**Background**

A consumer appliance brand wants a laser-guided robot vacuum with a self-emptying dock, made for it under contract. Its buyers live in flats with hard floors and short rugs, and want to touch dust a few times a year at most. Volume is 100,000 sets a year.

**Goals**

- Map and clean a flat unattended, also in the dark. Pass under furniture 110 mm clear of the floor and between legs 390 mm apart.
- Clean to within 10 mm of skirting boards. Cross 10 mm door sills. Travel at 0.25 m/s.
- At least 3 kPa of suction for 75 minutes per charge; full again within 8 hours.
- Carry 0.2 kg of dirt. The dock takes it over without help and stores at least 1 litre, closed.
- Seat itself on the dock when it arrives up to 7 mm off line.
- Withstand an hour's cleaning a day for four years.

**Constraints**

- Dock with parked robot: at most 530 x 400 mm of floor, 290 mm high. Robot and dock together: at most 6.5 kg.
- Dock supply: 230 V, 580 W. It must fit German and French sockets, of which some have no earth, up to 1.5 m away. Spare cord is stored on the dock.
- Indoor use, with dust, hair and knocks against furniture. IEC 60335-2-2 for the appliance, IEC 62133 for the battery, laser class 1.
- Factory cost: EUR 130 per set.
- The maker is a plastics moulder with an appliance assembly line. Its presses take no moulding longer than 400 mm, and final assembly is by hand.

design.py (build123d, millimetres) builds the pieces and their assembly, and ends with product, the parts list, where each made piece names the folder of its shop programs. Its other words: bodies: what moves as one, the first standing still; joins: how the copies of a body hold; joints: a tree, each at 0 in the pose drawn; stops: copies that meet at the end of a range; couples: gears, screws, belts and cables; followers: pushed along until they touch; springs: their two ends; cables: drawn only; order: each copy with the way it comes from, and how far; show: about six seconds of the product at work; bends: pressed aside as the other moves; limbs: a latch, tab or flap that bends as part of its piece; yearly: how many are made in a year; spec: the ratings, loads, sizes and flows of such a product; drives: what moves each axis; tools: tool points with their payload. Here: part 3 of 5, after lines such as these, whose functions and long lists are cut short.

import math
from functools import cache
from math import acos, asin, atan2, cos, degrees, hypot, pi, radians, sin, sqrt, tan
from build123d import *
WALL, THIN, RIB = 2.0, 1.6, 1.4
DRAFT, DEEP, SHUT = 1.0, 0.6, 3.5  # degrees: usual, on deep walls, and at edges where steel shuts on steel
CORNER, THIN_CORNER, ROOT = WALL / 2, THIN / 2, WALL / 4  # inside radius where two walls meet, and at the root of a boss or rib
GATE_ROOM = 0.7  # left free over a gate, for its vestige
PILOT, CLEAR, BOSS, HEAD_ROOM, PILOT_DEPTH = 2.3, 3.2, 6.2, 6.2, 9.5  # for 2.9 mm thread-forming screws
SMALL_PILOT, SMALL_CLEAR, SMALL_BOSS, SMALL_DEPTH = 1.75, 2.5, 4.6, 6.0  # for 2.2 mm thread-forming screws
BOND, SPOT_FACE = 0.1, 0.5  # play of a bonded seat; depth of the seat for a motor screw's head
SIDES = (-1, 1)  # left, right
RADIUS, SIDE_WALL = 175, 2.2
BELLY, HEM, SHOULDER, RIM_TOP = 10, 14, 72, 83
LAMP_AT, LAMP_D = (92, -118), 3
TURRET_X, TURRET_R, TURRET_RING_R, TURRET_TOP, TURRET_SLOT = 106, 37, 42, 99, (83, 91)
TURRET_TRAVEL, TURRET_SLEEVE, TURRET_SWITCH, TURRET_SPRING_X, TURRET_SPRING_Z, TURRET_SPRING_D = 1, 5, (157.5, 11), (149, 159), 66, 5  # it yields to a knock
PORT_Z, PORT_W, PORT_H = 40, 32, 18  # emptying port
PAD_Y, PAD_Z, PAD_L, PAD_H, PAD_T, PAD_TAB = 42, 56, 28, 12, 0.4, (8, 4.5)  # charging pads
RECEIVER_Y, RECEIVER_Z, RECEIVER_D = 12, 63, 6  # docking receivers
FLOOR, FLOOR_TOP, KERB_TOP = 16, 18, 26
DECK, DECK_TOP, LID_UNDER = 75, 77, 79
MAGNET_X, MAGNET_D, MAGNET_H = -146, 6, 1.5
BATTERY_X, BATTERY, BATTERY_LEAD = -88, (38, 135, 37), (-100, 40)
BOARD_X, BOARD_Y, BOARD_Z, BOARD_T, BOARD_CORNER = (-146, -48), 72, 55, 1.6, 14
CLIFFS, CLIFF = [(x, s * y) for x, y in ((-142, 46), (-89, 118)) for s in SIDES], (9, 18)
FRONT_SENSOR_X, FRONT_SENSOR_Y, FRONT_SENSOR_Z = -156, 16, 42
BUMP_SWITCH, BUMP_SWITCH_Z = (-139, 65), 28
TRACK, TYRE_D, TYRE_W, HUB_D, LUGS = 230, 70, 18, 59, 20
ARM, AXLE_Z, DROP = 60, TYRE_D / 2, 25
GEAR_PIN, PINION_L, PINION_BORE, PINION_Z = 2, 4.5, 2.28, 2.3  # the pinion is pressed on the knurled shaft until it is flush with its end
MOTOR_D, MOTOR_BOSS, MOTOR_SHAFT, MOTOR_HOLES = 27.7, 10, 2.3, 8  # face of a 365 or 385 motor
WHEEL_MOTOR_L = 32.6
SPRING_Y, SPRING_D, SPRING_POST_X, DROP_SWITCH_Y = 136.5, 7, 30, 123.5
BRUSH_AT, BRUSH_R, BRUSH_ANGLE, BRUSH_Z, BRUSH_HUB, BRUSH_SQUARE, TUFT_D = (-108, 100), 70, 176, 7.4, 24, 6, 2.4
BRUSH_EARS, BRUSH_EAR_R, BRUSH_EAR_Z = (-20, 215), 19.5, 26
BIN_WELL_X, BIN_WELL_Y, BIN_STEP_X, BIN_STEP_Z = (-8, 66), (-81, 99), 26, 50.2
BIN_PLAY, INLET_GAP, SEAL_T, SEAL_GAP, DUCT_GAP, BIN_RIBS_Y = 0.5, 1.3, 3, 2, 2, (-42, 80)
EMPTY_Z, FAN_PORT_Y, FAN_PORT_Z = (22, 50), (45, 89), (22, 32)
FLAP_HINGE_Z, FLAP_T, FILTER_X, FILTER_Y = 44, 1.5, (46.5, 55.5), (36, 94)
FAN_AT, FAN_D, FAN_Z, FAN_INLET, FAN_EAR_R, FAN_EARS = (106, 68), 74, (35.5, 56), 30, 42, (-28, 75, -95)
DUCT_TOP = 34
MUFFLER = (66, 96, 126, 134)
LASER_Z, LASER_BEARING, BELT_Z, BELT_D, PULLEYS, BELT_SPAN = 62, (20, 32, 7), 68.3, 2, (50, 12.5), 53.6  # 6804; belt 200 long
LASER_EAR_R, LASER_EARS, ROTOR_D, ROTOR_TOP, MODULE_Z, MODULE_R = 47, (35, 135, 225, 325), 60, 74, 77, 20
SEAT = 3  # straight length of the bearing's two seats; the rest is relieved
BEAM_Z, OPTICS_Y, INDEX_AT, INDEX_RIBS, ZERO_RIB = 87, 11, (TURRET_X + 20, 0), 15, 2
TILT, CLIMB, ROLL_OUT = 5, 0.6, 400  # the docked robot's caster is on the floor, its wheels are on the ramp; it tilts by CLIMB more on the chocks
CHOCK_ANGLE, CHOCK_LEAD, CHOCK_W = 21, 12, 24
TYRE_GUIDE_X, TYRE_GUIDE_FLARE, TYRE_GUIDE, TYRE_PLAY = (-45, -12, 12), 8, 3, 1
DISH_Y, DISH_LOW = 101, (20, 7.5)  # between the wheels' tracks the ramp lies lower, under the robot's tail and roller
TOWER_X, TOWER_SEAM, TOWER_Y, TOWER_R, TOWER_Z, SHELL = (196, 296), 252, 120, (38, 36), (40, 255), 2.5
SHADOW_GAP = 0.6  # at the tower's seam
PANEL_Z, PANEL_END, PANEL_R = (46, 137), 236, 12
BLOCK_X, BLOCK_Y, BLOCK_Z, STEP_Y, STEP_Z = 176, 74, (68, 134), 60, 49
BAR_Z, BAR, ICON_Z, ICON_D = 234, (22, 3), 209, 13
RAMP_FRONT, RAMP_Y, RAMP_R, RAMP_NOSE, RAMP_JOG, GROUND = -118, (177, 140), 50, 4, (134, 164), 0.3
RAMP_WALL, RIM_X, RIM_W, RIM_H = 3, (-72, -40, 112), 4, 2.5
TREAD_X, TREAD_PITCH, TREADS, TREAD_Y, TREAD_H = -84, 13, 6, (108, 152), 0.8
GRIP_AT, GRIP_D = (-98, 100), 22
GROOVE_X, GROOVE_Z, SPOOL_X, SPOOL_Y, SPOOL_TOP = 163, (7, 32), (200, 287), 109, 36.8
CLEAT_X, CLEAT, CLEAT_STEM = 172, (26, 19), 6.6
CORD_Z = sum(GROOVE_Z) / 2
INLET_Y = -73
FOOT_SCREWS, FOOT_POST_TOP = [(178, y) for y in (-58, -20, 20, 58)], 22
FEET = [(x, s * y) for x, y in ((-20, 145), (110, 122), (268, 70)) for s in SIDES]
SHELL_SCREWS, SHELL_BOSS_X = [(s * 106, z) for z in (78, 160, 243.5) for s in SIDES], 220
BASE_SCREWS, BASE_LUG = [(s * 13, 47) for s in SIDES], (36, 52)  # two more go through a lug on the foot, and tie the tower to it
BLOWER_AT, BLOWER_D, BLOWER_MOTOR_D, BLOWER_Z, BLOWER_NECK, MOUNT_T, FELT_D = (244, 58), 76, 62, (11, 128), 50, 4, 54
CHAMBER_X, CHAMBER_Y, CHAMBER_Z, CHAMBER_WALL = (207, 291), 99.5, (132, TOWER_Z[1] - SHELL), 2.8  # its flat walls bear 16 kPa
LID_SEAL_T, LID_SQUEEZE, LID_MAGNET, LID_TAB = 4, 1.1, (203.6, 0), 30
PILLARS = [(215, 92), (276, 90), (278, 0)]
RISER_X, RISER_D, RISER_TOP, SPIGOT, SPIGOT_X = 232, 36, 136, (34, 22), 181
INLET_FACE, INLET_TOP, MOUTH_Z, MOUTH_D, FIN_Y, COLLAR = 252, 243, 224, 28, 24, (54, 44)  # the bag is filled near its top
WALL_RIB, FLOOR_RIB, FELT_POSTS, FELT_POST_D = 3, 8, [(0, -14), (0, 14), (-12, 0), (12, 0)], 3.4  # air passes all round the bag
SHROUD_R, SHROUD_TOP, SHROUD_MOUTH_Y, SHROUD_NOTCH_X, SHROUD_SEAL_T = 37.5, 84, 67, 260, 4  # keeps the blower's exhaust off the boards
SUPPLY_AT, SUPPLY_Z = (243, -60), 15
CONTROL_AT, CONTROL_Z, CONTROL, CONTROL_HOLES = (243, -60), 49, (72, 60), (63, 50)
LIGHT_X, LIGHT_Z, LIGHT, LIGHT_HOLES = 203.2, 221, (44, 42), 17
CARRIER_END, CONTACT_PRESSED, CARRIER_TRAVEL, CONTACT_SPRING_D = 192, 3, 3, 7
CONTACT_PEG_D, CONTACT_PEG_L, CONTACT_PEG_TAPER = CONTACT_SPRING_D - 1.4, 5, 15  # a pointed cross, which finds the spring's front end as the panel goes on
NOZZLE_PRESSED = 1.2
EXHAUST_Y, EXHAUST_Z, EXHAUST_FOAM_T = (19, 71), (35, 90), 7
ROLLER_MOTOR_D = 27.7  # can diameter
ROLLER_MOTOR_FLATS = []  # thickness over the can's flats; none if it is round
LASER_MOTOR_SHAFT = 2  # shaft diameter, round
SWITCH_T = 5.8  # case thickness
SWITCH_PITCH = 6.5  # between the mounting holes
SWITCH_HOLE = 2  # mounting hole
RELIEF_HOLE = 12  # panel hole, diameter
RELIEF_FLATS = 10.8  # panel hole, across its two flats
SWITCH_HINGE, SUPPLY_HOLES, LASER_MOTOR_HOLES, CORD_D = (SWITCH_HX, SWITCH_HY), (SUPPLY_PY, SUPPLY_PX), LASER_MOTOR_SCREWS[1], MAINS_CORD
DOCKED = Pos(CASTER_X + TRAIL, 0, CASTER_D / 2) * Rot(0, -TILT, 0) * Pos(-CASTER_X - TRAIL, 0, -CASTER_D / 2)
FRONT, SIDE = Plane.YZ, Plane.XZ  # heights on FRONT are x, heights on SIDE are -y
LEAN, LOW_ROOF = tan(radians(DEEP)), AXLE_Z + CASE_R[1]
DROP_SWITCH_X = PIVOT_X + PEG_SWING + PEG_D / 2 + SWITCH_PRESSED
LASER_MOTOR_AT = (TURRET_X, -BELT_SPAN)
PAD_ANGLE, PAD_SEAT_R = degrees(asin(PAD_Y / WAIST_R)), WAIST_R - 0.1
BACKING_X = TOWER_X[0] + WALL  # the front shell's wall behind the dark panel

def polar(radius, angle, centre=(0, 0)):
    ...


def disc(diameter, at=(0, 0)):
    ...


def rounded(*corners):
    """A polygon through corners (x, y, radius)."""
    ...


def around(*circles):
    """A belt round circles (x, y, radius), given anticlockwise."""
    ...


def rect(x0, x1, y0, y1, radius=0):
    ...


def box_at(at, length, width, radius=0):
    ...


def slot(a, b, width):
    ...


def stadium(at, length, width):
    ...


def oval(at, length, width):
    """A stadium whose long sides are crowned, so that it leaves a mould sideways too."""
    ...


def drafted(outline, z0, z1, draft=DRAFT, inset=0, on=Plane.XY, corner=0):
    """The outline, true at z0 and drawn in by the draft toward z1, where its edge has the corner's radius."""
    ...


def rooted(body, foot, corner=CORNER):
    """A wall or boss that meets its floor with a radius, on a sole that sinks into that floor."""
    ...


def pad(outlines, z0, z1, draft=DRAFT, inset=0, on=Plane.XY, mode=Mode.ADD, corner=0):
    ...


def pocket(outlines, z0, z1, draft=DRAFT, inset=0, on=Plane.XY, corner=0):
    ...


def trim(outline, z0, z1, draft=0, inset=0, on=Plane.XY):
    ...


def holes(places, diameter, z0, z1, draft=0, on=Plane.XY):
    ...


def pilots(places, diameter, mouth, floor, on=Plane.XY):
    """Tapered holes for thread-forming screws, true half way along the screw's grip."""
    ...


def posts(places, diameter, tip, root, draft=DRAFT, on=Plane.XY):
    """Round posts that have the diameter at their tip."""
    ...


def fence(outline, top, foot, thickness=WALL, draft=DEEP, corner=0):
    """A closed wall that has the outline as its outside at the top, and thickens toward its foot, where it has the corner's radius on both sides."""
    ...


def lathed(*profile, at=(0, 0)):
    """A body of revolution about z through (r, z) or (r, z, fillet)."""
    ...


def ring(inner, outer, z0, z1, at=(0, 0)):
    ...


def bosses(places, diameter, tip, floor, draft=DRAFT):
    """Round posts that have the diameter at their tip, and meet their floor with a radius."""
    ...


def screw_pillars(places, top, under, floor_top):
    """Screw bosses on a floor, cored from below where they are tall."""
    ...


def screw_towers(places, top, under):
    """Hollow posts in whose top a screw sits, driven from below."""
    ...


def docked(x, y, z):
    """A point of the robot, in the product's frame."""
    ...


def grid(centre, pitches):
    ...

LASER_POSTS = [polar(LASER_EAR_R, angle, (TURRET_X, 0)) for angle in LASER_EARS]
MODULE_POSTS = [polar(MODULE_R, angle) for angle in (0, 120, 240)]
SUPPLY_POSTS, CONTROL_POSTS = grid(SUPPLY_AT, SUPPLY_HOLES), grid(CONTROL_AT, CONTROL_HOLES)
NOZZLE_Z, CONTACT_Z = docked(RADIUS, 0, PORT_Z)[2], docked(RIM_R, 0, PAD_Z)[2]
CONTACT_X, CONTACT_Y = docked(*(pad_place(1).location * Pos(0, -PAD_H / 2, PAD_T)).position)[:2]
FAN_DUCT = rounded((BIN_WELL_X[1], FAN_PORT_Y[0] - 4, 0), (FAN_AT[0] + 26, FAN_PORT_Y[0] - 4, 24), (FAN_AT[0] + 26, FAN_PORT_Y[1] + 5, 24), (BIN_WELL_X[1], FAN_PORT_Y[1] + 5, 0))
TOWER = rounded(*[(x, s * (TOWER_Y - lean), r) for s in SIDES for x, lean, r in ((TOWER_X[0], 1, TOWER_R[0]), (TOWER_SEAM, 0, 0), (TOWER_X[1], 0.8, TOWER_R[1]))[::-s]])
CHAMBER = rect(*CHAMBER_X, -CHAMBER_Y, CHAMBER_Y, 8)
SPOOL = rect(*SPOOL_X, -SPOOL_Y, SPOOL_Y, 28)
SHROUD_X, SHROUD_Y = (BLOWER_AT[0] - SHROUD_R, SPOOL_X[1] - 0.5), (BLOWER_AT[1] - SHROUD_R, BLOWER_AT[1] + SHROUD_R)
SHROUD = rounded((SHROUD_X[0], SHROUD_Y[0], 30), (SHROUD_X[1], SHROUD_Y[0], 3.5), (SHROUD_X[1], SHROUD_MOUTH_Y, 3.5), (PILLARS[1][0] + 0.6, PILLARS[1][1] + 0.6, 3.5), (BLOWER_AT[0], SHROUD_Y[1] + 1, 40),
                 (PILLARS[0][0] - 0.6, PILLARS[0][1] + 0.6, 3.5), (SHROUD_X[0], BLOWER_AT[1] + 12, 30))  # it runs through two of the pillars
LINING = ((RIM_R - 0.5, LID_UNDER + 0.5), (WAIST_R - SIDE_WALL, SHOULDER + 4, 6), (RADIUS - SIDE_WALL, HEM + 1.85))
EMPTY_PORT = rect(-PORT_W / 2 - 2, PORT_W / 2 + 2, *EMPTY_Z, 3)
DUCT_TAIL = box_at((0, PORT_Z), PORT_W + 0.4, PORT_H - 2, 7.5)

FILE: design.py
def within_rear_wall(gap):
    return lathed((0, HEM - 1), (RADIUS - SIDE_WALL - gap, HEM - 1), (LINING[1][0] - gap, LINING[1][1]), (0, LINING[1][1]))


def make_emptying_duct():
    ends = ((rect(-PORT_W / 2 - 2, PORT_W / 2 + 2, *EMPTY_Z, 4), BIN_WELL_X[1]), (DUCT_TAIL, RADIUS))
    with BuildPart() as duct:
        add(Solid.make_loft([outline(-THIN).moved(FRONT.location * Pos(0, 0, x)) for outline, x in ends], ruled=True))
        pad(EMPTY_PORT, BIN_WELL_X[1], BIN_WELL_X[1] + THIN, 0, -3.5, on=FRONT)
        add(Solid.make_loft([outline(0).moved(FRONT.location * Pos(0, 0, x)) for outline, x in ends], ruled=True), mode=Mode.SUBTRACT)
        add(within_rear_wall(DUCT_GAP), mode=Mode.INTERSECT)
    return duct.part


def make_duct_seal():  # 3 thick, and squeezed by a third
    with BuildPart() as seal:
        pad(DUCT_TAIL, RADIUS - 10, RADIUS, 0, -4, FRONT)
        pocket(DUCT_TAIL, RADIUS - 10, RADIUS, 0, -0.1, FRONT)
        add(within_rear_wall(DUCT_GAP - 3), mode=Mode.INTERSECT)
        add(within_rear_wall(DUCT_GAP), mode=Mode.SUBTRACT)
    return seal.part


def fan_duct_mouth():
    return drafted(rect(BIN_WELL_X[1], BIN_WELL_X[1] + 4, FAN_PORT_Y[0] - 1, FAN_PORT_Y[1] + 1), DUCT_TOP - THIN, FLOOR_TOP, -SHUT)


def make_fan_duct():
    with BuildPart() as duct:
        pad(FAN_DUCT, FLOOR_TOP, DUCT_TOP, DEEP)
        pocket(FAN_DUCT, FLOOR_TOP, DUCT_TOP - THIN, DEEP, THIN, corner=THIN_CORNER)
        add(fan_duct_mouth(), mode=Mode.SUBTRACT)
        holes([FAN_AT], FAN_INLET + 1, DUCT_TOP - THIN, DUCT_TOP)
    return duct.part


def make_fan_seal():
    return ring(FAN_INLET + 1, FAN_INLET + 16, 0, 2)


def make_muffler():
    with BuildPart() as foam:
        pad(rect(MUFFLER[0], MUFFLER[1], FLOOR_TOP, FAN_Z[1] + 2, 1), 0, MUFFLER[3] - MUFFLER[2], 0)
    return foam.part


# Laser unit
def make_laser_base():
    bore, _, width = LASER_BEARING
    top, centre = LASER_Z + WALL, (TURRET_X, 0)
    with BuildPart() as base:
        pad([around((*centre, 33), (*LASER_MOTOR_AT, 14))] + [slot(polar(28, angle, centre), ear, 9) for angle, ear in zip(LASER_EARS, LASER_POSTS)], LASER_Z, top, 0)
        # for the turret cap: sleeves that its ears slide on, and a tongue with the spring's abutment and the switch's pins
        (seat, abutment), (switch_x, switch_y) = TURRET_SPRING_X, TURRET_SWITCH
        posts(LASER_POSTS, TURRET_SLEEVE, top + WALL + 0.3, top)
        pad(rect(TURRET_X + 25, abutment + 2.5, -7, switch_y + 7, 2), LASER_Z, top, 0)
        pocket(rect(seat - 0.5, abutment, -TURRET_SPRING_D / 2 - 0.2, TURRET_SPRING_D / 2 + 0.2), LASER_Z, top, 0)
        pad(rect(abutment, abutment + WALL, -3.5, 3.5), top, top + SWITCH_T, DEEP)
        pad(box_at((abutment - 1, 0), 3, 1.2), top, top + 3.8, DEEP)
        posts([(switch_x, switch_y + s * SWITCH_PITCH / 2) for s in SIDES], SWITCH_HOLE - BOND, top + SWITCH_T, top, 0)
        pad(disc(bore + 3, centre), top, top + 1, 5)
        pad(disc(bore - BOND, centre), top + 1, top + 1 + SEAT, 0)
        pad(disc(bore - BOND, centre), top + 1 + SEAT, top + 1.3 + SEAT, 45)
        pad(disc(bore - BOND, centre), top + 1.3 + SEAT, top + 1 + width, 2, 0.3)
        holes([centre], bore - 4, top + 1 + width, LASER_Z, -DRAFT)
        holes(LASER_POSTS, CLEAR, LASER_Z, top + 2 * WALL, -DRAFT)
        holes([LASER_MOTOR_AT], 6.1, LASER_Z, top)
        holes([(TURRET_X + s * LASER_MOTOR_HOLES, LASER_MOTOR_AT[1]) for s in SIDES], 2.2, LASER_Z, top)
        pocket(box_at(INDEX_AT, 4, 5), LASER_Z, top, 0, -BOND / 2)
    return base.part


def belt_groove(diameter):
    root, half = (diameter - BELT_D) / 2, BELT_D / 2 + 0.02
    return lathed((root, BELT_Z - half, 0.95), (root + 4, BELT_Z - half - 0.4), (root + 4, BELT_Z + half + 0.4), (root, BELT_Z + half, 0.95))


def make_laser_rotor():
    _, outside, width = LASER_BEARING
    hem, plate, rim = LASER_Z + WALL + 1, ROTOR_TOP - WALL, PULLEYS[0] / 2 + 0.5
    with BuildPart() as rotor:
        add(lathed((outside / 2 - 2, ROTOR_TOP), (ROTOR_D / 2, ROTOR_TOP), (ROTOR_D / 2, plate), (rim, plate), (rim, hem), (rim - 3, hem), (rim - 3.15, plate), (outside / 2 + 1.9, plate), (outside / 2 + 1.75, hem), (outside / 2 + 0.4, hem), (outside / 2 + 0.25, hem + width - SEAT - 0.3), ((outside + BOND) / 2, hem + width - SEAT), ((outside + BOND) / 2, hem + width), (outside / 2 - 2, hem + width)))
        with Locations([Rot(0, 0, k * 360 / INDEX_RIBS) for k in range(INDEX_RIBS) if k != ZERO_RIB]):
            pad(rect(outside / 2 + 1, rim - 2, -0.6, 0.6), hem, plate, -DEEP)  # ribs that the index sensor counts; the gap of the missing one is the zero mark
        posts(MODULE_POSTS, SMALL_BOSS, MODULE_Z, ROTOR_TOP, 0)
        posts(MODULE_POSTS, SMALL_BOSS + 1, plate - 2, plate, 0)
        pilots(MODULE_POSTS, SMALL_PILOT, MODULE_Z, MODULE_Z - SMALL_DEPTH)
        add(belt_groove(PULLEYS[0]), mode=Mode.SUBTRACT)
        trim(rect(-ROTOR_D, ROTOR_D, -ROTOR_D, ROTOR_D / 2 - GATE_ROOM), hem, MODULE_Z)  # a flat for the gate, inside the hood
    return rotor.part


def make_laser_pulley():
    with BuildPart() as pulley:
        pad(disc(PULLEYS[1] + 1), BELT_Z - 2, BELT_Z + 2, 0)
        add(belt_groove(PULLEYS[1]), mode=Mode.SUBTRACT)
        holes([(0, 0)], LASER_MOTOR_SHAFT + BOND / 2, BELT_Z - 2, BELT_Z + 2)
    return pulley.part


def make_laser_hood():
    radius, hem, top = ROTOR_D / 2, ROTOR_TOP - WALL, TURRET_TOP - WALL - 1.5
    with BuildPart() as hood:
        add(lathed((radius + 0.05, hem), (radius + 1.8, hem), (radius + 1.4, top, 2), (0, top), (0, top - THIN), (radius - 0.8, top - THIN, 1), (radius - 0.5, ROTOR_TOP), (radius + 0.05, ROTOR_TOP)))
        holes([(s * OPTICS_Y, BEAM_Z) for s in SIDES], 9, -radius - 3, -20, on=FRONT)
    return hood.part


# The dock
def ramp_height(x):
    """The slope under the robot's wheels."""
    x0, _, z0 = docked(0, 0, 0)
    return z0 + (x - x0) * tan(radians(TILT))


def mirrored(*half):
    """An outline that is alike on both sides of y = 0, from its corners on the left."""
    return rounded(*half, *[(x, -y, r) for x, y, r in half[::-1] if y])


@cache
def ramp_body(wall=0):
    """Outside, or with a wall the room under it."""
    rear, top = TOWER_SEAM + (5 if wall else 0), TOWER_Z[0]
    plan = mirrored((RAMP_FRONT, -RAMP_Y[0], RAMP_R), (RAMP_JOG[0], -RAMP_Y[1], 45), (RAMP_JOG[1], -TOWER_Y - 1, 45), (rear + 5, -TOWER_Y - 1, 0))
    slope = [(RAMP_FRONT - 5, RAMP_NOSE, 0), (-70, ramp_height(-70), 0), (6, ramp_height(6), 0), (RAMP_JOG[0], 30, 25), (RAMP_JOG[1] - 3, top - 1.6, 25), (TOWER_X[0] - 3, top, 0), (rear, top, 0)]
    with BuildPart() as body:
        pad(rounded((RAMP_FRONT - 5, -10, 0), *[(x, z - wall, r) for x, z, r in slope], (rear, -10, 0)), -200, 200, 0, on=SIDE)
        if not wall:  # a raised rim along each side
            start, full, end = RIM_X
            crest = rounded((start, ramp_height(start) - 1, 0), (full, ramp_height(full) + RIM_H, 100), (6, ramp_height(6) + RIM_H, 0), (end, 26.5 + RIM_H, 60), (RAMP_JOG[0] + 6, 30.5, 0), (RAMP_JOG[0] + 6, 1, 0), (start, 1, 0))
            add(drafted(crest, -200, 200, 0, on=SIDE) - drafted(plan, top + 1, 0, DRAFT, RIM_W))
        trim(plan, GROUND - wall, top + 1, 1.5, wall)
        if wall:  # a radius where the top meets each straight flank
            for x0, x1 in ((-55, 0), (8, RAMP_JOG[0] - 15)):
                bay = (body.part & drafted(rect(x0, x1, -200, 200), -10, top, 0)).solid()
                edges = bay.faces().sort_by(Axis.Z)[-1].edges().sort_by(Axis.Y)
                add(bay - bay.fillet(wall / 2, [edges[0], edges[-1]]), mode=Mode.SUBTRACT)
        dish = rounded(*[(x, z - wall, r) for x, z, r in ((-85, ramp_height(-70) - 0.35, 0), (*DISH_LOW, 60), (RAMP_JOG[0] + 10, 32.5, 0))], (RAMP_JOG[0] + 10, 60, 0), (-85, 60, 0))
        add(drafted(dish, -200, 200, 0, on=SIDE) & drafted(rect(-200, 200, -DISH_Y, DISH_Y), 12, 60, -5, -wall).fuse(drafted(rect(-200, 200, -DISH_Y, DISH_Y), 12, -5, 5, -wall)), mode=Mode.SUBTRACT)
        if not wall:  # guides outside the tyres, which bring the port in line with the nozzle
            (mouth, throat, end), inner = TYRE_GUIDE_X, (TRACK + TYRE_W) / 2 + TYRE_PLAY
            for s in SIDES:
                way = [(mouth, inner + TYRE_GUIDE_FLARE), (throat, inner), (end, inner)]
                add(drafted(rounded(*[(x, s * y, 0) for x, y in way], *[(x, s * (y + TYRE_GUIDE), 0) for x, y in way[::-1]]), -1, TYRE_GUIDE, 5).moved(DOCKED))
        # chocks that the wheels settle behind: they hold 7 N against the 4 N of contacts and nozzle
        ahead, high = AXLE_Z * sin(radians(CHOCK_ANGLE)), AXLE_Z * (1 - cos(radians(CHOCK_ANGLE)))
        foot = high + 1
        chock = rounded((-ahead - foot / tan(radians(CHOCK_LEAD)), -1 - wall, 0), (-ahead, high - wall, 2), (foot / tan(radians(CHOCK_ANGLE)) - ahead, -1 - wall, 0))
        add([(drafted(chock, -200, 200, 0, on=SIDE) & drafted(box_at((0, s * TRACK / 2), 200, CHOCK_W), -1 - wall, high, 15, wall)).moved(DOCKED) for s in SIDES])
        # the cradle round the robot's tail
        add(lathed((0, 32.5 - wall), (RADIUS + 1, 32.5 - wall, 20), (RADIUS + 22, top + 2 - wall), (0, top + 2 - wall)), mode=Mode.SUBTRACT)
    return body.part


def ramp_ends():
    """Behind the two side walls, whose ends lean from the tower's seam"""
    inner, outer = SPOOL_Y - 2 * WALL, RAMP_Y[0] + 50
    corners = ((TOWER_SEAM + WALL * tan(radians(SHUT)), inner), (TOWER_X[1], inner), (TOWER_X[1], outer), (TOWER_SEAM - (outer - inner - WALL) * tan(radians(SHUT)), outer))
    return [drafted(rounded(*[(x, s * y, 0) for x, y in corners]), GROUND, TOWER_Z[0], 0) for s in SIDES]

def make_ramp():
    ribs = [rect(-60, GROOVE_X - 2, y - RIB / 2, y + RIB / 2) for y in (-TRACK / 2 + 6, -40, 40, TRACK / 2 - 6)] + [box_at((x, 0), RIB, 2 * RAMP_Y[0]) for x in (-45, 0, 45, 90, 130)]
    with BuildPart() as ramp:
        add(ramp_body())
        add(ramp_body(RAMP_WALL), mode=Mode.SUBTRACT)
        with BuildPart(mode=Mode.PRIVATE) as under:  # ribs, screw bosses and seats for the feet
            pad(ribs, GROUND, TOWER_Z[0], -0.55)
            posts(FOOT_SCREWS, BOSS, FOOT_POST_TOP, TOWER_Z[0])
            posts(FEET[:4], 10.5, 3, TOWER_Z[0], DEEP)
            holes(FEET[:4], 7, 3, TOWER_Z[0], DEEP)
            pilots(FOOT_SCREWS, PILOT, FOOT_POST_TOP, FOOT_POST_TOP + PILOT_DEPTH)
            add(ramp_body(1), mode=Mode.INTERSECT)
        add(under.part)
        # treads under the wheels, and seats for the two grip pads
        for x in (TREAD_X + k * TREAD_PITCH for k in range(TREADS)):
            height = max(ramp_height(x), RAMP_NOSE + 0.6)
            inner = TREAD_Y[0] if x < -AXLE_Z else (TRACK + CHOCK_W) / 2
            pad([slot((x, s * inner), (x, s * TREAD_Y[1]), 3) for s in SIDES], height - 0.6, height + TREAD_H, 30)
        holes([(GRIP_AT[0], s * GRIP_AT[1]) for s in SIDES], GRIP_D + 0.4, RAMP_NOSE - 0.2, RAMP_NOSE + 2)
        # the tower stands round a kerb; inside it the top is open
        add((drafted(TOWER, TOWER_Z[0], TOWER_Z[0] + 2.5, 0, SHELL + 0.2) - drafted(TOWER, TOWER_Z[0], TOWER_Z[0] + 2.5, 0, SHELL + 1.8)) & drafted(rect(0, TOWER_SEAM - 5, -200, 200), 0, 50, 0))
        pocket(rect(SPOOL_X[0] + SHELL, 320, -SPOOL_Y + WALL, SPOOL_Y - WALL, 28), TOWER_Z[0] - 5, TOWER_Z[0], 0)
        for s in SIDES:
            pocket(rect(GROOVE_X, 300, *GROOVE_Z, 9), s * (TOWER_Y - 4), s * (TOWER_Y + 10), -DRAFT, on=SIDE)
        add(ramp_ends(), mode=Mode.SUBTRACT)
    return ramp.part


def make_grip_pad():
    with BuildPart() as grip:
        pad(disc(GRIP_D), 0, 1.5, 0)
    return grip.part


def cord_inlet(start=SPOOL_X[0] - 2):
    """The strain relief's hole with its two flats"""
    return drafted(disc(RELIEF_HOLE, (INLET_Y, CORD_Z)), start, SPOOL_X[0] + 5, 0, on=FRONT) & drafted(box_at((INLET_Y, CORD_Z), 2 * RELIEF_HOLE, RELIEF_FLATS), 0, 300, 0, on=FRONT)


def lug_holes(start=SHELL_BOSS_X - 5):
    return [drafted(disc(CLEAR, at), start, SHELL_BOSS_X + 2, 0, on=FRONT) for at in BASE_SCREWS]


def make_dock_foot():
    top, front = GROOVE_Z[0], RAMP_JOG[1] + 2
    plan = lambda nose: mirrored((front, -TOWER_Y + 2.5, nose), (TOWER_SEAM + 0.2, -TOWER_Y + 2.5, 0), (TOWER_SEAM + 0.2, -TOWER_Y - 1, 0), (TOWER_X[1] + 1, -TOWER_Y - 0.2, TOWER_R[1] + 1))
    with BuildPart() as foot:
        pad(plan(2), GROUND, top, 1.5)
        pocket(plan(2 + WALL), GROUND, top - WALL, 1.5, WALL, corner=CORNER)
        add(fence(SPOOL, SPOOL_TOP, top, THIN + 0.2, corner=CORNER))
        # wings that carry the cleats
        pad([rect(CLEAT_X - 5, CLEAT_X + 5, s * (SPOOL_Y - WALL), s * SPOOL_Y) for s in SIDES], GROOVE_Z[1] - 2, top, -DEEP)
        for s in SIDES:
            pocket(slot((CLEAT_X, CORD_Z), (CLEAT_X, GROOVE_Z[1]), CLEAR), s * (SPOOL_Y - 4), s * (SPOOL_Y + 1), 0, on=SIDE)
        # inside: the blower's seat, pillars and bosses
        add(fence(disc(BLOWER_NECK + 2 * MOUNT_T + 2 * THIN + 0.4, BLOWER_AT), top + MOUNT_T - 0.5, top, THIN))
        add(fence(SHROUD, SHROUD_TOP, top, RIB - 0.2, 0.8, CORNER))  # a shroud round it, with a mouth toward the exhaust foam and a notch for the leads
        pocket(rect(SPOOL_X[1] - 6, SPOOL_X[1] + 5, SHROUD_Y[0] + 3, SHROUD_MOUTH_Y - 3), SPOOL_TOP, SHROUD_TOP, -DRAFT)
        pocket(box_at((SHROUD_NOTCH_X, SHROUD_Y[0]), 4.8, 10), SHROUD_TOP - 2.4, SHROUD_TOP, -DRAFT)
        add(rooted(drafted(rect(SHELL_BOSS_X - WALL + 0.05, SHELL_BOSS_X - 0.05, -BASE_LUG[0] / 2, BASE_LUG[0] / 2, ROOT), BASE_LUG[1], top, -0.55), top, ROOT))
        add(rooted(drafted(rect(SHELL_BOSS_X - 1, SHELL_BOSS_X + 14, -RIB / 2, RIB / 2, ROOT), BASE_LUG[1] - 8, top, -0.55), top, ROOT))
        add(lug_holes(), mode=Mode.SUBTRACT)
        neck = CHAMBER_Z[0] - PILOT_DEPTH - 3
        bosses(PILLARS, 8, neck + WALL, top, DEEP)
        posts(PILLARS, BOSS, CHAMBER_Z[0], neck + WALL)
        holes(PILLARS, 4.6, neck, top - WALL, -DEEP)
        pilots(PILLARS, PILOT, CHAMBER_Z[0], CHAMBER_Z[0] - PILOT_DEPTH)
        screw_pillars(SUPPLY_POSTS, SUPPLY_Z, top - WALL, top)
        screw_pillars(CONTROL_POSTS, CONTROL_Z, top - WALL, top)
        screw_towers(FOOT_SCREWS, FOOT_POST_TOP, top - WALL)
        add([ring(7, 10.5, 3, top - WALL, at) for at in FEET[4:]])
        add(cord_inlet(), mode=Mode.SUBTRACT)
    return foot.part


def make_cleat():
    length, height = CLEAT
    cap, face = box_at((length / 2 - 5, 0), length, height, 6), TOWER_Y - SPOOL_Y + 0.5
    with BuildPart() as cleat:
        pad(cap, face - 4, face - 1.5, 3)
        pad(cap, face - 1.5, face, 45, 0.13)
        pocket(cap, face - 4, face - WALL, 20, THIN)
        posts([(0, 0)], CLEAT_STEM - 0.3, 0, face - WALL)
        pilots([(0, 0)], PILOT, 0, face - WALL - 0.5)
    return cleat.part


def tower_wall(z0, z1, outside=0, inside=SHELL):
    return drafted(TOWER, z0, z1, 0, outside) - drafted(TOWER, z0, z1, 0, inside)


def panel_field(inset=0):
    return drafted(rounded((100, PANEL_Z[0] - 1.2, 0), (PANEL_END, PANEL_Z[0], PANEL_R), (PANEL_END, PANEL_Z[1], PANEL_R), (100, PANEL_Z[1] + 1.2, 0)), -150, 150, 0, inset, SIDE)


def tower_half(z0, x0, x1):
    """A stretch of the tower's wall with its bevelled top edge."""
    top = TOWER_Z[1]
    pad(TOWER, z0, top - 1, 0)
    pad(TOWER, top - 1, top, 45)
    pocket(TOWER, z0, top, 0, SHELL)
    trim(rect(x0, x1, -150, 150), 0, 300)


def make_front_shell():
    foot, top = TOWER_Z
    with BuildPart() as shell:
        tower_half(foot, 0, TOWER_SEAM)
        add(tower_wall(foot + 3, top - 7, SHELL / 2 + 0.1) & drafted(rect(TOWER_SEAM - 1, TOWER_SEAM + 2.5, -150, 150), 0, 300, 0))  # lap at the seam
        add(tower_wall(foot, top, -1, SHADOW_GAP) & drafted(rect(TOWER_SEAM - SHADOW_GAP, TOWER_SEAM, -150, 150), 0, 300, 0), mode=Mode.SUBTRACT)
        add(tower_wall(foot, top, 1, 2 * WALL + 0.2) & panel_field(-WALL))
        add(tower_wall(foot, top, -1, WALL) & panel_field(), mode=Mode.SUBTRACT)
        # screw bosses, and the contacts' spring pegs and stops
        for places, tip in ((SHELL_SCREWS, SHELL_BOSS_X), (BASE_SCREWS, SHELL_BOSS_X - WALL)):
            add([drafted(disc(BOSS, at), tip, TOWER_X[0], -DEEP, on=FRONT) & drafted(TOWER, 0, 300, 0, WALL + 0.2) for at in places])
            pilots(places, PILOT, tip, tip - PILOT_DEPTH, FRONT)
        light_posts = [(s * LIGHT_HOLES, LIGHT_Z) for s in SIDES]
        posts(light_posts, SMALL_BOSS, LIGHT_X, TOWER_X[0] + 1, on=FRONT)
        pilots(light_posts, SMALL_PILOT, LIGHT_X, LIGHT_X - 5.6, FRONT)
        posts([(s * CONTACT_Y, CONTACT_Z) for s in SIDES], 4.2, BACKING_X - 6, BACKING_X, on=FRONT)
        pad([box_at((s * CONTACT_Y + k * 15, CONTACT_Z), RIB, 12) for s in SIDES for k in SIDES], CARRIER_END + CARRIER_TRAVEL, BACKING_X, 0, on=FRONT)
        openings = [stadium((0, BAR_Z), *BAR), disc(ICON_D, (0, ICON_Z))]
        openings += [oval((0, NOZZLE_Z), SPIGOT[0] + 2, SPIGOT[1] + 2), disc(6, (20, BLOCK_Z[1] - 18))] + [disc(5, (s * (CONTACT_Y + 8), CONTACT_Z)) for s in SIDES]  # duct and leads
        pocket(openings, TOWER_X[0] - 1, TOWER_X[0] + 5, 0, on=FRONT)
    return shell.part


def make_rear_shell():
    rear = TOWER_X[1]
    with BuildPart() as shell:
        tower_half(GROOVE_Z[1], TOWER_SEAM, 400)
        add(tower_wall(TOWER_Z[0] + 2.7, TOWER_Z[1] - 6.7, SHELL / 2, SHELL + 1) & drafted(rect(0, TOWER_SEAM + 2.8, -150, 150), 0, 300, 0), mode=Mode.SUBTRACT)
        # a shelf that closes the gap round the foot, screw tubes, exhaust slots and a finger notch under the lid's tab
        shelf = rounded(*[(x, GROOVE_Z[1] + z, 0) for x, z in ((TOWER_SEAM + 0.5, 0.9), (rear, 0.4), (rear, 2.7), (TOWER_SEAM + 0.5, 2.2))])
        add((drafted(shelf, -150, 150, 0, on=SIDE) & drafted(TOWER, 0, 50, 0, 1)) - drafted(SPOOL, 0, 50, 0, -0.7))
        fillet(shell.edges(Select.NEW).filter_by_position(Axis.Z, GROOVE_Z[1] + 2, GROOVE_Z[1] + 3), CORNER)
        add([drafted(disc(HEAD_ROOM + 2 * RIB, at), SHELL_BOSS_X, rear, -DEEP, on=FRONT) & drafted(TOWER, 0, 300, 0, 1) for at in SHELL_SCREWS + BASE_SCREWS])
        holes(SHELL_SCREWS + BASE_SCREWS, HEAD_ROOM, SHELL_BOSS_X + WALL, rear, -DEEP, FRONT)
        holes(SHELL_SCREWS + BASE_SCREWS, CLEAR, SHELL_BOSS_X, SHELL_BOSS_X + WALL, on=FRONT)
        slots = [stadium((sum(EXHAUST_Y) / 2, z), EXHAUST_Y[1] - EXHAUST_Y[0] - 9, 3.4) for z in range(EXHAUST_Z[0] + 6, EXHAUST_Z[1] - 5, 6)]
        pocket([*slots, box_at((0, TOWER_Z[1]), LID_TAB + 1, 24, 3)], rear - SHELL - 1, rear, 0, on=FRONT)
    return shell.part


def make_exhaust_foam():  # open cells; it fills the gap between the shroud's mouth and the slots
    with BuildPart() as foam:
        pad(rect(*EXHAUST_Y, *EXHAUST_Z, 3), 0, EXHAUST_FOAM_T, 0)
    return foam.part


def make_shroud_seal():  # closed cells; it roofs the shroud round the blower's motor
    with BuildPart() as seal:
        pad(rect(*SHROUD_X, SHROUD_Y[0], SHROUD_Y[1] + 4.5, 6), 0, SHROUD_SEAL_T, 0)
        holes(PILLARS[:2], 8.8, 0, SHROUD_SEAL_T)
        holes([BLOWER_AT], BLOWER_MOTOR_D, 0, SHROUD_SEAL_T)
    return seal.part


def dock_block(wall):
    """The two-step black block that meets the robot: outside, or with a wall its room."""
    back = BACKING_X - (-1 if wall else 0.5)
    steps = []
    for half, nose, (low, high) in ((BLOCK_Y, BLOCK_X, BLOCK_Z), (STEP_Y, BLOCK_X + 2, (STEP_Z, BLOCK_Z[0] + 10))):
        plan = mirrored((nose, 0, 350), (nose + 5, -half + 3, 11), (back + 5, -half, 0))
        side = rounded((nose - 5, low + 1.8, 0), (back + wall, low, 0), (back + wall, high, 0), (nose - 5, high - 1.8, 0))
        steps.append(drafted(plan, 0, 200, 0, wall) & drafted(side, -100, 100, 0, wall, SIDE))
    return steps


CARRIER = lambda at: stadium(at, PAD_L + 3, PAD_H + 4.4)


def make_dark_panel():
    contacts = [(s * CONTACT_Y, CONTACT_Z) for s in SIDES]
    with BuildPart() as panel:
        add(tower_wall(*TOWER_Z, 0, WALL) & panel_field(0.15))
        add(dock_block(0))
        for room in dock_block(WALL):
            edges = [edge for face in room.faces() if abs(face.normal_at().Z) > 0.9 for edge in face.edges() if edge.center().X < BACKING_X - WALL]
            add(room.fillet(ROOT, edges), mode=Mode.SUBTRACT)
        add([drafted(CARRIER(at), CARRIER_END - WALL - CONTACT_PRESSED, BLOCK_X, -DEEP, -0.3 - RIB, FRONT) & dock_block(1)[0] for at in contacts])  # guides
        pocket([CARRIER(at) for at in contacts], CARRIER_END - WALL - CONTACT_PRESSED, BLOCK_X, -DEEP, -0.25, FRONT)
        pocket(oval((0, NOZZLE_Z), SPIGOT[0] + 4.6, SPIGOT[1] + 4.6), BLOCK_X - 1, BLOCK_X + 8, 0, on=FRONT)
        pocket([stadium((s * (BLOCK_Y - 10), z), 11, 1.6) for s in SIDES for z in range(94, 126, 4)], BLOCK_X, BLOCK_X + 13, 0, on=FRONT)
    return panel.part


def make_contact_carrier():
    """Along z from its rear face toward the robot; the front slants as the robot's wall does."""
    length = CARRIER_END - CONTACT_X
    with BuildPart() as carrier:
        pad(CARRIER((0, 0)), 0, length + 6, 0.55)
        pad(CARRIER((0, 0)), 0, WALL, 0, -1.5)
        pocket(rect(-30, 30, -30, 30), 0, 20, 0, on=CARRIER_FACE)
        add(drafted(CARRIER((0, 0)), 0, length + 6, 0.55, RIB) & drafted(rect(-40, 40, -30, 30), -THIN, -50, 0, on=CARRIER_FACE), mode=Mode.SUBTRACT)
        add(drafted(disc(CONTACT_SPRING_D + 0.4), length - 4, length, 0) - drafted(rect(-30, 30, -30, 30), -1, 20, 0, on=CARRIER_FACE))  # spring seat
        root, tip = length - 4, length - 4 - CONTACT_PEG_L
        add([drafted(box_at((0, 0), *size), root, tip) & drafted(disc(CONTACT_PEG_D), root, tip, CONTACT_PEG_TAPER) for size in ((CONTACT_SPRING_D, RIB), (RIB, CONTACT_SPRING_D))])
        pocket([box_at((0.5, s * PAD_H / 2), PAD_TAB[0] + 1.6, 0.8) for s in SIDES], length + 6, length - 6, -DRAFT)
    return carrier.part


CARRIER_FACE = Plane(Pos(0, 0, CARRIER_END - CONTACT_X - PAD_T / cos(radians(PAD_ANGLE))) * Rot(0, -PAD_ANGLE, 0))
CONTACT_SPRING_L = BACKING_X - CONTACT_X - 4


def make_contact_spring():
    return ring(CONTACT_SPRING_D - 0.9, CONTACT_SPRING_D, 0, CONTACT_SPRING_L)


def nozzle_rim():
    """The nozzle's lip ends on this cone, inside the docked robot's wall."""
    return lathed((0, -49), (RADIUS + 1 - NOZZLE_PRESSED, -49), (RADIUS - 2 - NOZZLE_PRESSED, 140), (0, 140)).moved(DOCKED)


def make_nozzle():  # 40 Shore A, with a thin flared lip that the suction draws tight
    mouth = oval((0, NOZZLE_Z), *SPIGOT)
    with BuildPart() as nozzle:
        pad(mouth, SPIGOT_X + 8, BLOCK_X, 0, -WALL, FRONT)
        pad(mouth, BLOCK_X, 165, -35, -WALL, FRONT)
        pocket(mouth, SPIGOT_X + 8, SPIGOT_X, 0, 0.2, FRONT)
        pocket(mouth, SPIGOT_X, BLOCK_X + 3, 0, 0.95, FRONT)
        pocket(mouth, BLOCK_X + 3, 165, -35, 0.95, FRONT)
        add(nozzle_rim(), mode=Mode.SUBTRACT)
    return nozzle.part


def make_riser():
    radius, mouth, floor = RISER_D / 2, oval((0, NOZZLE_Z), *SPIGOT), CHAMBER_Z[0]
    low = NOZZLE_Z - SPIGOT[1] / 2 - 1
    with BuildPart() as riser:
        add(lathed((0, low - 0.8), (radius, low + 0.4, 6), (radius, floor - WALL - 0.2), (radius + 3, floor - WALL), (radius + 3, floor - 0.2), (radius, floor), (radius, RISER_TOP - 1), (radius - 0.6, RISER_TOP), (0, RISER_TOP), at=(RISER_X, 0)))
        pad(mouth, SPIGOT_X, RISER_X, 0, on=FRONT)
        add(lathed((0, low + WALL), (radius - 2.5, low + WALL, 4), (radius - THIN, RISER_TOP), (0, RISER_TOP), at=(RISER_X, 0)), mode=Mode.SUBTRACT)
        pocket(mouth, SPIGOT_X, RISER_X - 2, 0.55, THIN, FRONT)
    return riser.part


def make_bag_chamber():
    (floor, top), reach = CHAMBER_Z, (FELT_D + RIB) / 2 + 0.2
    with BuildPart() as chamber:
        pad(CHAMBER, top - WALL, floor, DEEP)
        pad(TOWER, top - WALL, top, 0, SHELL + 0.3)
        pocket(CHAMBER, top, floor + WALL, DEEP, CHAMBER_WALL)
        pocket(CHAMBER, top, top - 1.6, 35, CHAMBER_WALL - 1)  # leads the lid's seal in
        pocket([box_at((LID_MAGNET[0] - 5, 0), MAGNET_D + 12.8, MAGNET_D + 3), rect(CHAMBER_X[1], 300, -LID_TAB / 2, LID_TAB / 2)], top - WALL, top, 0)  # room for its magnet, and for a finger
        trim(rect(0, TOWER_X[1] - SHELL - GATE_ROOM, -TOWER_Y, TOWER_Y), floor, top)  # its rear edge stands back from the shell, and leaves room for the gate's vestige
        add(fence(disc(BLOWER_NECK + 2 * MOUNT_T + 2 * THIN + 0.4, BLOWER_AT), floor - MOUNT_T + 0.5, floor, THIN))
        # ribs hold the bag off the walls and the floor, and those on the floor run toward the blower
        (front, rear), wall = CHAMBER_X, CHAMBER_WALL + WALL_RIB
        ribs = [box_at((x, s * y), 2 * wall, 0.9) for s in SIDES for x, some in ((front, (38, 58, 78)), (rear, (12, 34, 56, 78))) for y in some] + [box_at((x, s * CHAMBER_Y), 0.9, 2 * wall) for s in SIDES for x in (229, 247, 265)]
        add([drafted(rib, top - 12, floor + WALL, -0.55) & drafted(CHAMBER, top, floor, DEEP, 1) - drafted(CHAMBER, top, floor, DEEP, wall) for rib in ribs])
        ribs = [rect(x - RIB / 2, x + RIB / 2, -86, end) for x, end in ((223, -FIN_Y - 4), (241, -FIN_Y - 4), (259, 26), (271, 26))]
        ribs += [box_at((BLOWER_AT[0] + s * reach, BLOWER_AT[1]), RIB, 16) for s in SIDES] + [box_at((BLOWER_AT[0], BLOWER_AT[1] + s * reach), 8, RIB) for s in SIDES]
        pad(ribs, floor + WALL + FLOOR_RIB, floor + WALL, -DEEP)
        grille = [box_at((BLOWER_AT[0] + x, BLOWER_AT[1]), 4, 2 * sqrt(21**2 - x**2) - 2, 1.5) for x in range(-15, 16, 6)]
        pocket(grille + [disc(RISER_D + 0.2, (RISER_X, 0))] + [disc(CLEAR, at) for at in PILLARS], floor, floor + WALL, 0)
        posts([(BLOWER_AT[0] + x, BLOWER_AT[1] + y) for x, y in FELT_POSTS], FELT_POST_D - 0.4, floor + WALL + FLOOR_RIB, floor)  # stand through the felt, and hold the bag off it
    return chamber.part


INLET_R, FIN_BACK = RISER_D / 2 + 1.9, INLET_FACE - RIB - 1  # at the foot; the draft takes 1 off on the way up
BAG_INLET = mirrored((RISER_X - INLET_R, -INLET_R, INLET_R - 0.5), (FIN_BACK, -INLET_R, RIB / 2), (FIN_BACK, -FIN_Y - 1, 0), (INLET_FACE + 4, -FIN_Y - 1, 0))


def inlet_mouth(end=INLET_FACE):
    return drafted(disc(MOUTH_D, (0, MOUTH_Z)), INLET_FACE - 5, end, -DRAFT, on=FRONT)


def make_bag_inlet():  # a standpipe over the riser, closed at its top; the bag's collar slides down the two fins beside its mouth
    floor, half = CHAMBER_Z[0] + WALL, RISER_D / 2
    bore = rounded(*[(x, s * (half + 0.1), r) for s in SIDES for x, r in ((RISER_X - half - 0.1, half - 0.4), (INLET_FACE - THIN, 3))[::-s]])
    with BuildPart() as inlet:
        pad(BAG_INLET, floor, INLET_TOP, 0.55)
        trim(rect(0, INLET_FACE, -50, 50), floor, INLET_TOP)
        pocket(bore, floor, INLET_TOP - WALL, 0.55, corner=CORNER)
        add(inlet_mouth(), mode=Mode.SUBTRACT)
    return inlet.part


def make_blower_mount():  # rubber ring at each end of the blower, squeezed by 15 % at its bead
    neck, land = BLOWER_NECK / 2, MOUNT_T - 0.3
    with BuildPart() as mount:
        add(lathed((neck - 4, 0), (neck + MOUNT_T, 0), (neck + MOUNT_T - 0.2, MOUNT_T + 6), (neck, MOUNT_T + 6), (neck, land), (neck - 1.4, land), (neck - 2.2, land + 1), (neck - 3, land), (neck - 4, land)))
    return mount.part


def make_blower_filter():
    with BuildPart() as felt:
        pad(disc(FELT_D), 0, 3, 0)
        holes(FELT_POSTS, FELT_POST_D, 0, 3)
    return felt.part


def make_dock_lid():
    top, under = TOWER_Z[1], TOWER_Z[1] - SHELL
    with BuildPart() as lid:
        pad(TOWER, under, top - 0.6, 0, SHELL + 0.7)
        pad(TOWER, top - 0.6, top, 45, SHELL + 0.7)
        # a tab to lift it by, a lip that carries the seal, and the magnet's seat
        tab, seat = rect(TOWER_X[1] - 10, TOWER_X[1] - 0.2, -LID_TAB / 2, LID_TAB / 2, 1), CHAMBER_WALL + LID_SEAL_T - LID_SQUEEZE
        pad(tab, under, top - 0.6, 0)
        pad(tab, top - 0.6, top, 45)
        add(drafted(CHAMBER, under, under - 6, DEEP, seat) - drafted(CHAMBER, under, under - 6, -DEEP, seat + RIB))
        add(ring(MAGNET_D, MAGNET_D + 2.4, under - MAGNET_H, under, LID_MAGNET))
    return lid.part


def make_lid_seal():  # squeezed between the lid's lip and the chamber's wall, where it also holds the lid
    with BuildPart() as seal:
        pad(CHAMBER, 0, LID_SEAL_T, 0, CHAMBER_WALL - LID_SQUEEZE)
        pocket(CHAMBER, 0, LID_SEAL_T, 0, CHAMBER_WALL - LID_SQUEEZE + LID_SEAL_T)
    return seal.part


def make_light_guide():
    inner = TOWER_X[0] + SHELL
    with BuildPart() as guide:
        pad(rect(-13, 13, ICON_Z - 9, BAR_Z + 4, 2), inner, inner + 1.5, 0, on=FRONT)
        pad([stadium((0, BAR_Z), *BAR), disc(ICON_D, (0, ICON_Z))], inner, TOWER_X[0], 0, 0.1, FRONT)
        pocket(disc(ICON_D - 3.5, (0, ICON_Z)), inner + 1.5, TOWER_X[0] + THIN, on=FRONT)
    return guide.part


def make_control_board():
    with BuildPart() as board:
        pad(box_at((0, 0), *CONTROL), 0, BOARD_T, 0)
        holes(grid((0, 0), CONTROL_HOLES), CLEAR, 0, BOARD_T)
    return board.part


def make_light_board():
    with BuildPart() as board:
        pad(box_at((0, 0), *LIGHT), 0, BOARD_T, 0)
        holes([(s * LIGHT_HOLES, 0) for s in SIDES], 2.7, 0, BOARD_T)
    return board.part


def pan_screw(diameter, length, head_d, head_h, point):
    with BuildPart() as screw:
        add(lathed((0, -length), (point[0] / 2, -length), (diameter / 2, point[1] - length), (diameter / 2, 0), (head_d / 2, 0), (head_d / 2, head_h * 0.55), (head_d / 3, head_h), (0, head_h)))
        pocket([box_at((0, 0), *size) for size in ((diameter, diameter / 4), (diameter / 4, diameter))], head_h, head_h * 0.4, 0)
    return screw.part


def dowel(diameter, length):
    radius, edge = diameter / 2, diameter / 10
    return lathed((0, 0), (radius - edge, 0), (radius, edge), (radius, length - edge), (radius - edge, length), (0, length))


def make_magnet():
    radius = MAGNET_D / 2
    return lathed((0, 0), (radius - 0.15, 0), (radius, 0.2), (radius, MAGNET_H - 0.2), (radius - 0.15, MAGNET_H), (0, MAGNET_H))


def bearing_rings(bore, outside, width):
    middle = bore + 0.32 * (outside - bore)
    return ring(bore, middle, 0, width), lathed((middle / 2 + 0.05, 0.3), (outside / 2 - (outside - bore) / 6, 0.3), (outside / 2 - (outside - bore) / 6, 0), (outside / 2, 0), (outside / 2, width), (outside / 2 - (outside - bore) / 6, width), (outside / 2 - (outside - bore) / 6, width - 0.3), (middle / 2 + 0.05, width - 0.3))


def make_wheel_motor():
    """Front face on z = 0; the can, the encoder's board and its plug behind it."""
    radius, bore, length = MOTOR_D / 2, MOTOR_SHAFT / 2 + 0.05, WHEEL_MOTOR_L
    with BuildPart() as can:
        add(lathed((bore, 2), (MOTOR_BOSS / 2, 2), (MOTOR_BOSS / 2, 0), (radius, 0, 0.8), (radius, -length, 0.8), (bore, -length)))
        pad([box_at((0, s * (radius - 3.5)), 2.8, 0.5) for s in SIDES], -length, -length - 2.5, 0)
        add(ring(MOTOR_SHAFT + 3, MOTOR_D - 2, -length - 3.5, -length - 2.3))
        pad(box_at((9, 0), 4, 13), -length - 3.5, -length - 7, 0)
        holes([(0, s * MOTOR_HOLES) for s in SIDES], 2.5, 0, -3)
    return can.part


def make_wheel_motor_shaft():
    tail, end = -WHEEL_MOTOR_L - 4.5, PINION_Z + PINION_L
    return lathed((0, end), (MOTOR_SHAFT / 2 - 0.2, end), (MOTOR_SHAFT / 2, end - 0.2), (MOTOR_SHAFT / 2, tail), (6, tail), (6, tail - 2.5), (0, tail - 2.5))


def make_brush_motor():
    with BuildPart() as motor:
        add(lathed((3.1, FLOOR - 1), (7, FLOOR - 1), (7, FLOOR_TOP + 0.3), (15, FLOOR_TOP + 0.3), (15, 31), (12.2, 31), (12.2, 58, 1), (0, 58), (0, 24), (3.1, 24)))
        pad([slot(polar(14, angle), polar(BRUSH_EAR_R, angle), 7) for angle in BRUSH_EARS], BRUSH_EAR_Z, BRUSH_EAR_Z + WALL, 0)
        holes([polar(BRUSH_EAR_R, angle) for angle in BRUSH_EARS], CLEAR, BRUSH_EAR_Z, BRUSH_EAR_Z + WALL)
    return motor.part


def make_brush_shaft():
    with BuildPart() as shaft:
        pad(box_at((0, 0), BRUSH_SQUARE, BRUSH_SQUARE, 0.5), BRUSH_Z + 1.8, FLOOR - 1.2, 0)
        pad(disc(6), FLOOR - 1.2, 23.9, 0)
        holes([(0, 0)], SMALL_PILOT, BRUSH_Z, FLOOR)
    return shaft.part


def make_fan():
    (low, high), radius = FAN_Z, FAN_D / 2
    with BuildPart() as fan:
        add(lathed((0, low), (radius, low, 3), (radius, high, 5), (16, high), (16, high + 7, 1), (0, high + 7)))
        pad(rect(-radius, -radius + 24, 0, 54), low + 1.5, high - 1.5, 0)
        pad([slot(polar(radius - 1, angle), polar(FAN_EAR_R, angle), 7) for angle in FAN_EARS], low + WALL, low + 2 * WALL, 0)
        add(lathed((0, low), (FAN_INLET / 2, low), (FAN_INLET / 2, low + 1.5), (radius - 1.5, low + 1.5, 2), (radius - 1.5, high - 1.5, 4), (1.55, high - 1.5), (1.55, high + 5), (0, high + 5)), mode=Mode.SUBTRACT)
        pocket(rect(-radius + 1.5, -radius + 22.5, 0, 55), low + 3, high - 3, 0)
        holes([polar(FAN_EAR_R, angle) for angle in FAN_EARS], CLEAR, low, high)
    return fan.part


def impeller(radius, plate, blades, count):
    pad(disc(2 * radius), plate, plate + (1 if plate > blades else -1), 0)
    with PolarLocations(0, count):
        pad(rounded((radius * 0.4, 0, 0), (radius * 0.8, radius * 0.5, 0), (radius * 0.8 - 1, radius * 0.5 + 0.6, 0), (radius * 0.4 - 1, 0.6, 0)), blades, plate, 0)


def make_fan_impeller():
    low, high = FAN_Z
    with BuildPart() as wheel:
        impeller(28, high - 5, low + 4, 9)
        pad(disc(3), high - 5, high + 4.9, 0)
    return wheel.part


def make_blower():
    (low, high), radius, neck = BLOWER_Z, BLOWER_D / 2, BLOWER_NECK / 2
    with BuildPart() as blower:
        add(lathed((0, low), (neck, low), (neck, low + 8), (BLOWER_MOTOR_D / 2, low + 10), (BLOWER_MOTOR_D / 2, high - 40), (radius, high - 36), (radius, high - 8, 4), (neck, high - 8), (neck, high), (18, high), (18, high - 10), (radius - 1.5, high - 10), (radius - 1.5, high - 35), (24, high - 39), (24, low + 12), (4.05, low + 12), (4.05, low + 2), (0, low + 2)))
        with PolarLocations(0, 4, 45):
            pocket(rect(15, 40, -10, 10), low + 14, low + 34, 0)  # exhaust windows
    return blower.part


def make_blower_rotor():
    low, high = BLOWER_Z
    with BuildPart() as rotor:
        impeller(33, high - 24, high - 12, 9)
        add(lathed((0, low + 2.1), (4, low + 2.1), (4, low + 16), (10, low + 16), (10, low + 34), (18, low + 38), (18, high - 44), (4, high - 42), (4, high - 20), (0, high - 20)))
    return rotor.part


def make_battery():
    width, length, height = BATTERY
    with BuildPart() as pack:
        pad(box_at((0, height / 2), width, height, 8), -length / 2, length / 2, 0, on=SIDE)
    return pack.part


def make_cliff_sensor():
    with BuildPart() as sensor:
        pad(box_at((0, 0), *CLIFF, 1), BELLY + 0.5, 26, 0)
        pad(box_at((0, 0), CLIFF[0] + 4, CLIFF[1], 1), BELLY + WALL, FLOOR, 0)
        for s in SIDES:  # barbs that click over the chassis' floor
            pad(rounded(*[(s * (CLIFF[0] / 2 + out), z, 0) for out, z in ((0, FLOOR_TOP), (0.5, FLOOR_TOP), (0, FLOOR_TOP + 2.5))]), -2, 2, 0, on=SIDE)
        holes([(0, s * 4.5) for s in SIDES], 4.5, BELLY, BELLY + 1.2)
    return sensor.part


def make_front_sensor():
    with BuildPart() as sensor:
        pad(rect(-6, 4, -12, 12, 1), 0, 12, 0)
        pad(slot((0, -FRONT_SENSOR_Y), (0, FRONT_SENSOR_Y), 6), 0, THIN, 0)
        holes([(0, s * FRONT_SENSOR_Y) for s in SIDES], SMALL_CLEAR, 0, THIN)
        holes([(y, 6) for y in (-7, 0, 7)], 4, -6, -5, on=FRONT)
    return sensor.part


def make_module(length, width, height):
    with BuildPart() as module:
        pad(box_at((0, 0), length, width, 0.5), 0, height, 0)
    return module.part


def make_receiver():
    return lathed((0, 0), (RECEIVER_D / 2, 0, 1), (RECEIVER_D / 2, -2.9), (4.5, -2.9), (4.5, -8), (0, -8))


def make_lamp():
    with BuildPart() as lamp:
        add(lathed((0, 0), (1.9, 0), (1.9, 1), (LAMP_D / 2, 1), (LAMP_D / 2, 5.16, 1.45), (0, 5.16)))
        pad([box_at((s * 1.25, 0), 0.5, 0.5) for s in SIDES], 0, -4, 0)
    return lamp.part


def make_ranging_module():
    with BuildPart() as module:
        pad(disc(54), MODULE_Z, MODULE_Z + BOARD_T, 0)
        pad(rect(-17, 8, -14, 14, 2), MODULE_Z + BOARD_T, BEAM_Z + 5, 0)
        pad([disc(8, (s * OPTICS_Y, BEAM_Z)) for s in SIDES], -15, -23, 0, on=FRONT)
        holes(MODULE_POSTS, SMALL_CLEAR, MODULE_Z, MODULE_Z + BOARD_T)
    return module.part


def make_belt():
    big, small = (d / 2 for d in PULLEYS)
    path = around((0, 0, big), (0, -BELT_SPAN, small))(0)
    with BuildPart() as belt:
        with BuildSketch(Plane(path @ 0, z_dir=path % 0)):
            Circle(BELT_D / 2)
        sweep(path=path)
    return belt.part


def make_filter():
    (x0, x1), (y0, y1), low, high = FILTER_X, FILTER_Y, FLOOR_TOP + THIN, DECK - 4
    with BuildPart() as cassette:
        pad(rect(x0, x1, y0, y1, CORNER), high, low, 0, corner=THIN_CORNER)
        for face, way in ((x0, 1), (x1, -1)):
            pocket([rounded((face, y - 1.8, 0), (face + way * 7, y, 0), (face, y + 1.8, 0)) for y in range(y0 + 5 + (way < 0) * 2, y1 - 4, 4)], low + 3, high - 3, 0)
    return cassette.part


def make_bag():
    low, high, (width, height) = CHAMBER_Z[0] + WALL + FLOOR_RIB, CHAMBER_Z[1] - 7, COLLAR
    clear, notch = CHAMBER_WALL + WALL_RIB + 0.2, rect(0, INLET_FACE + WALL, -width / 2, width / 2)
    with BuildPart() as bag:
        pad(CHAMBER, high, low, DEEP, clear)
        pocket(notch, low, high, 0)
        add(drafted(CHAMBER, high - 1, low + 1, DEEP, clear + 1) - drafted(notch, low, high, 0, -1), mode=Mode.SUBTRACT)
        # the collar, with its two channels, its stop on the inlet's top, and a tab to pull it by
        pad(rect(INLET_FACE - 4, INLET_FACE + WALL, -width / 2, width / 2), high - height, high, 0)
        pocket([rect(INLET_FACE - WALL, INLET_FACE, -FIN_Y - 0.6, FIN_Y + 0.6), rect(0, INLET_FACE, 3.5 - FIN_Y, FIN_Y - 3.5)], low, INLET_TOP, 0)
        pad(box_at((INLET_FACE, 0), WALL, 24), high, high + 5.5, 0)
        holes([(0, MOUTH_Z)], MOUTH_D, INLET_FACE, INLET_FACE + WALL + 1, on=FRONT)
    return bag.part


def make_foot():
    return lathed((0, 0), (5, 0), (4.2, -3), (0, -3))


def switch_place(x, y, z, side):
    """The lever faces the robot's front, with its tip outward."""
    return Pos(x, side * y, z + SWITCH_T / 2) * Rot(90 - 90 * side, 0, 0) * Rot(0, 0, 90) * Pos(0, 0, -SWITCH_T / 2)


def carrier_place(side):
    return Plane((CARRIER_END, side * CONTACT_Y, CONTACT_Z), x_dir=(0, side, 0), z_dir=(-1, 0, 0)).location


def cleat_place(side):
    return Pos(CLEAT_X, side * (SPOOL_Y + 0.12), CORD_Z) * Rot(-90 * side, 0, 0)


SWITCHES = [switch_place(*BUMP_SWITCH, BUMP_SWITCH_Z, s) for s in SIDES] + [switch_place(DROP_SWITCH_X, DROP_SWITCH_Y, LOW_ROOF + WALL, s) for s in SIDES] + [switch_place(*TURRET_SWITCH, LASER_Z + WALL, 1)]
UPWARD, BACKWARD, FORWARD = Rot(180, 0, 0), Rot(0, 90, 0), Rot(0, -90, 0)

# Units as sold, to their data sheets
def roller_motor_helper(width, top, length):
    with BuildSketch(Plane.XY.offset(top)) as outline:
        Circle(width / 2)
        for flats in ROLLER_MOTOR_FLATS:
            Rectangle(width + 1, flats + width - ROLLER_MOTOR_D, mode=Mode.INTERSECT)
    return extrude(outline.sketch, -length)
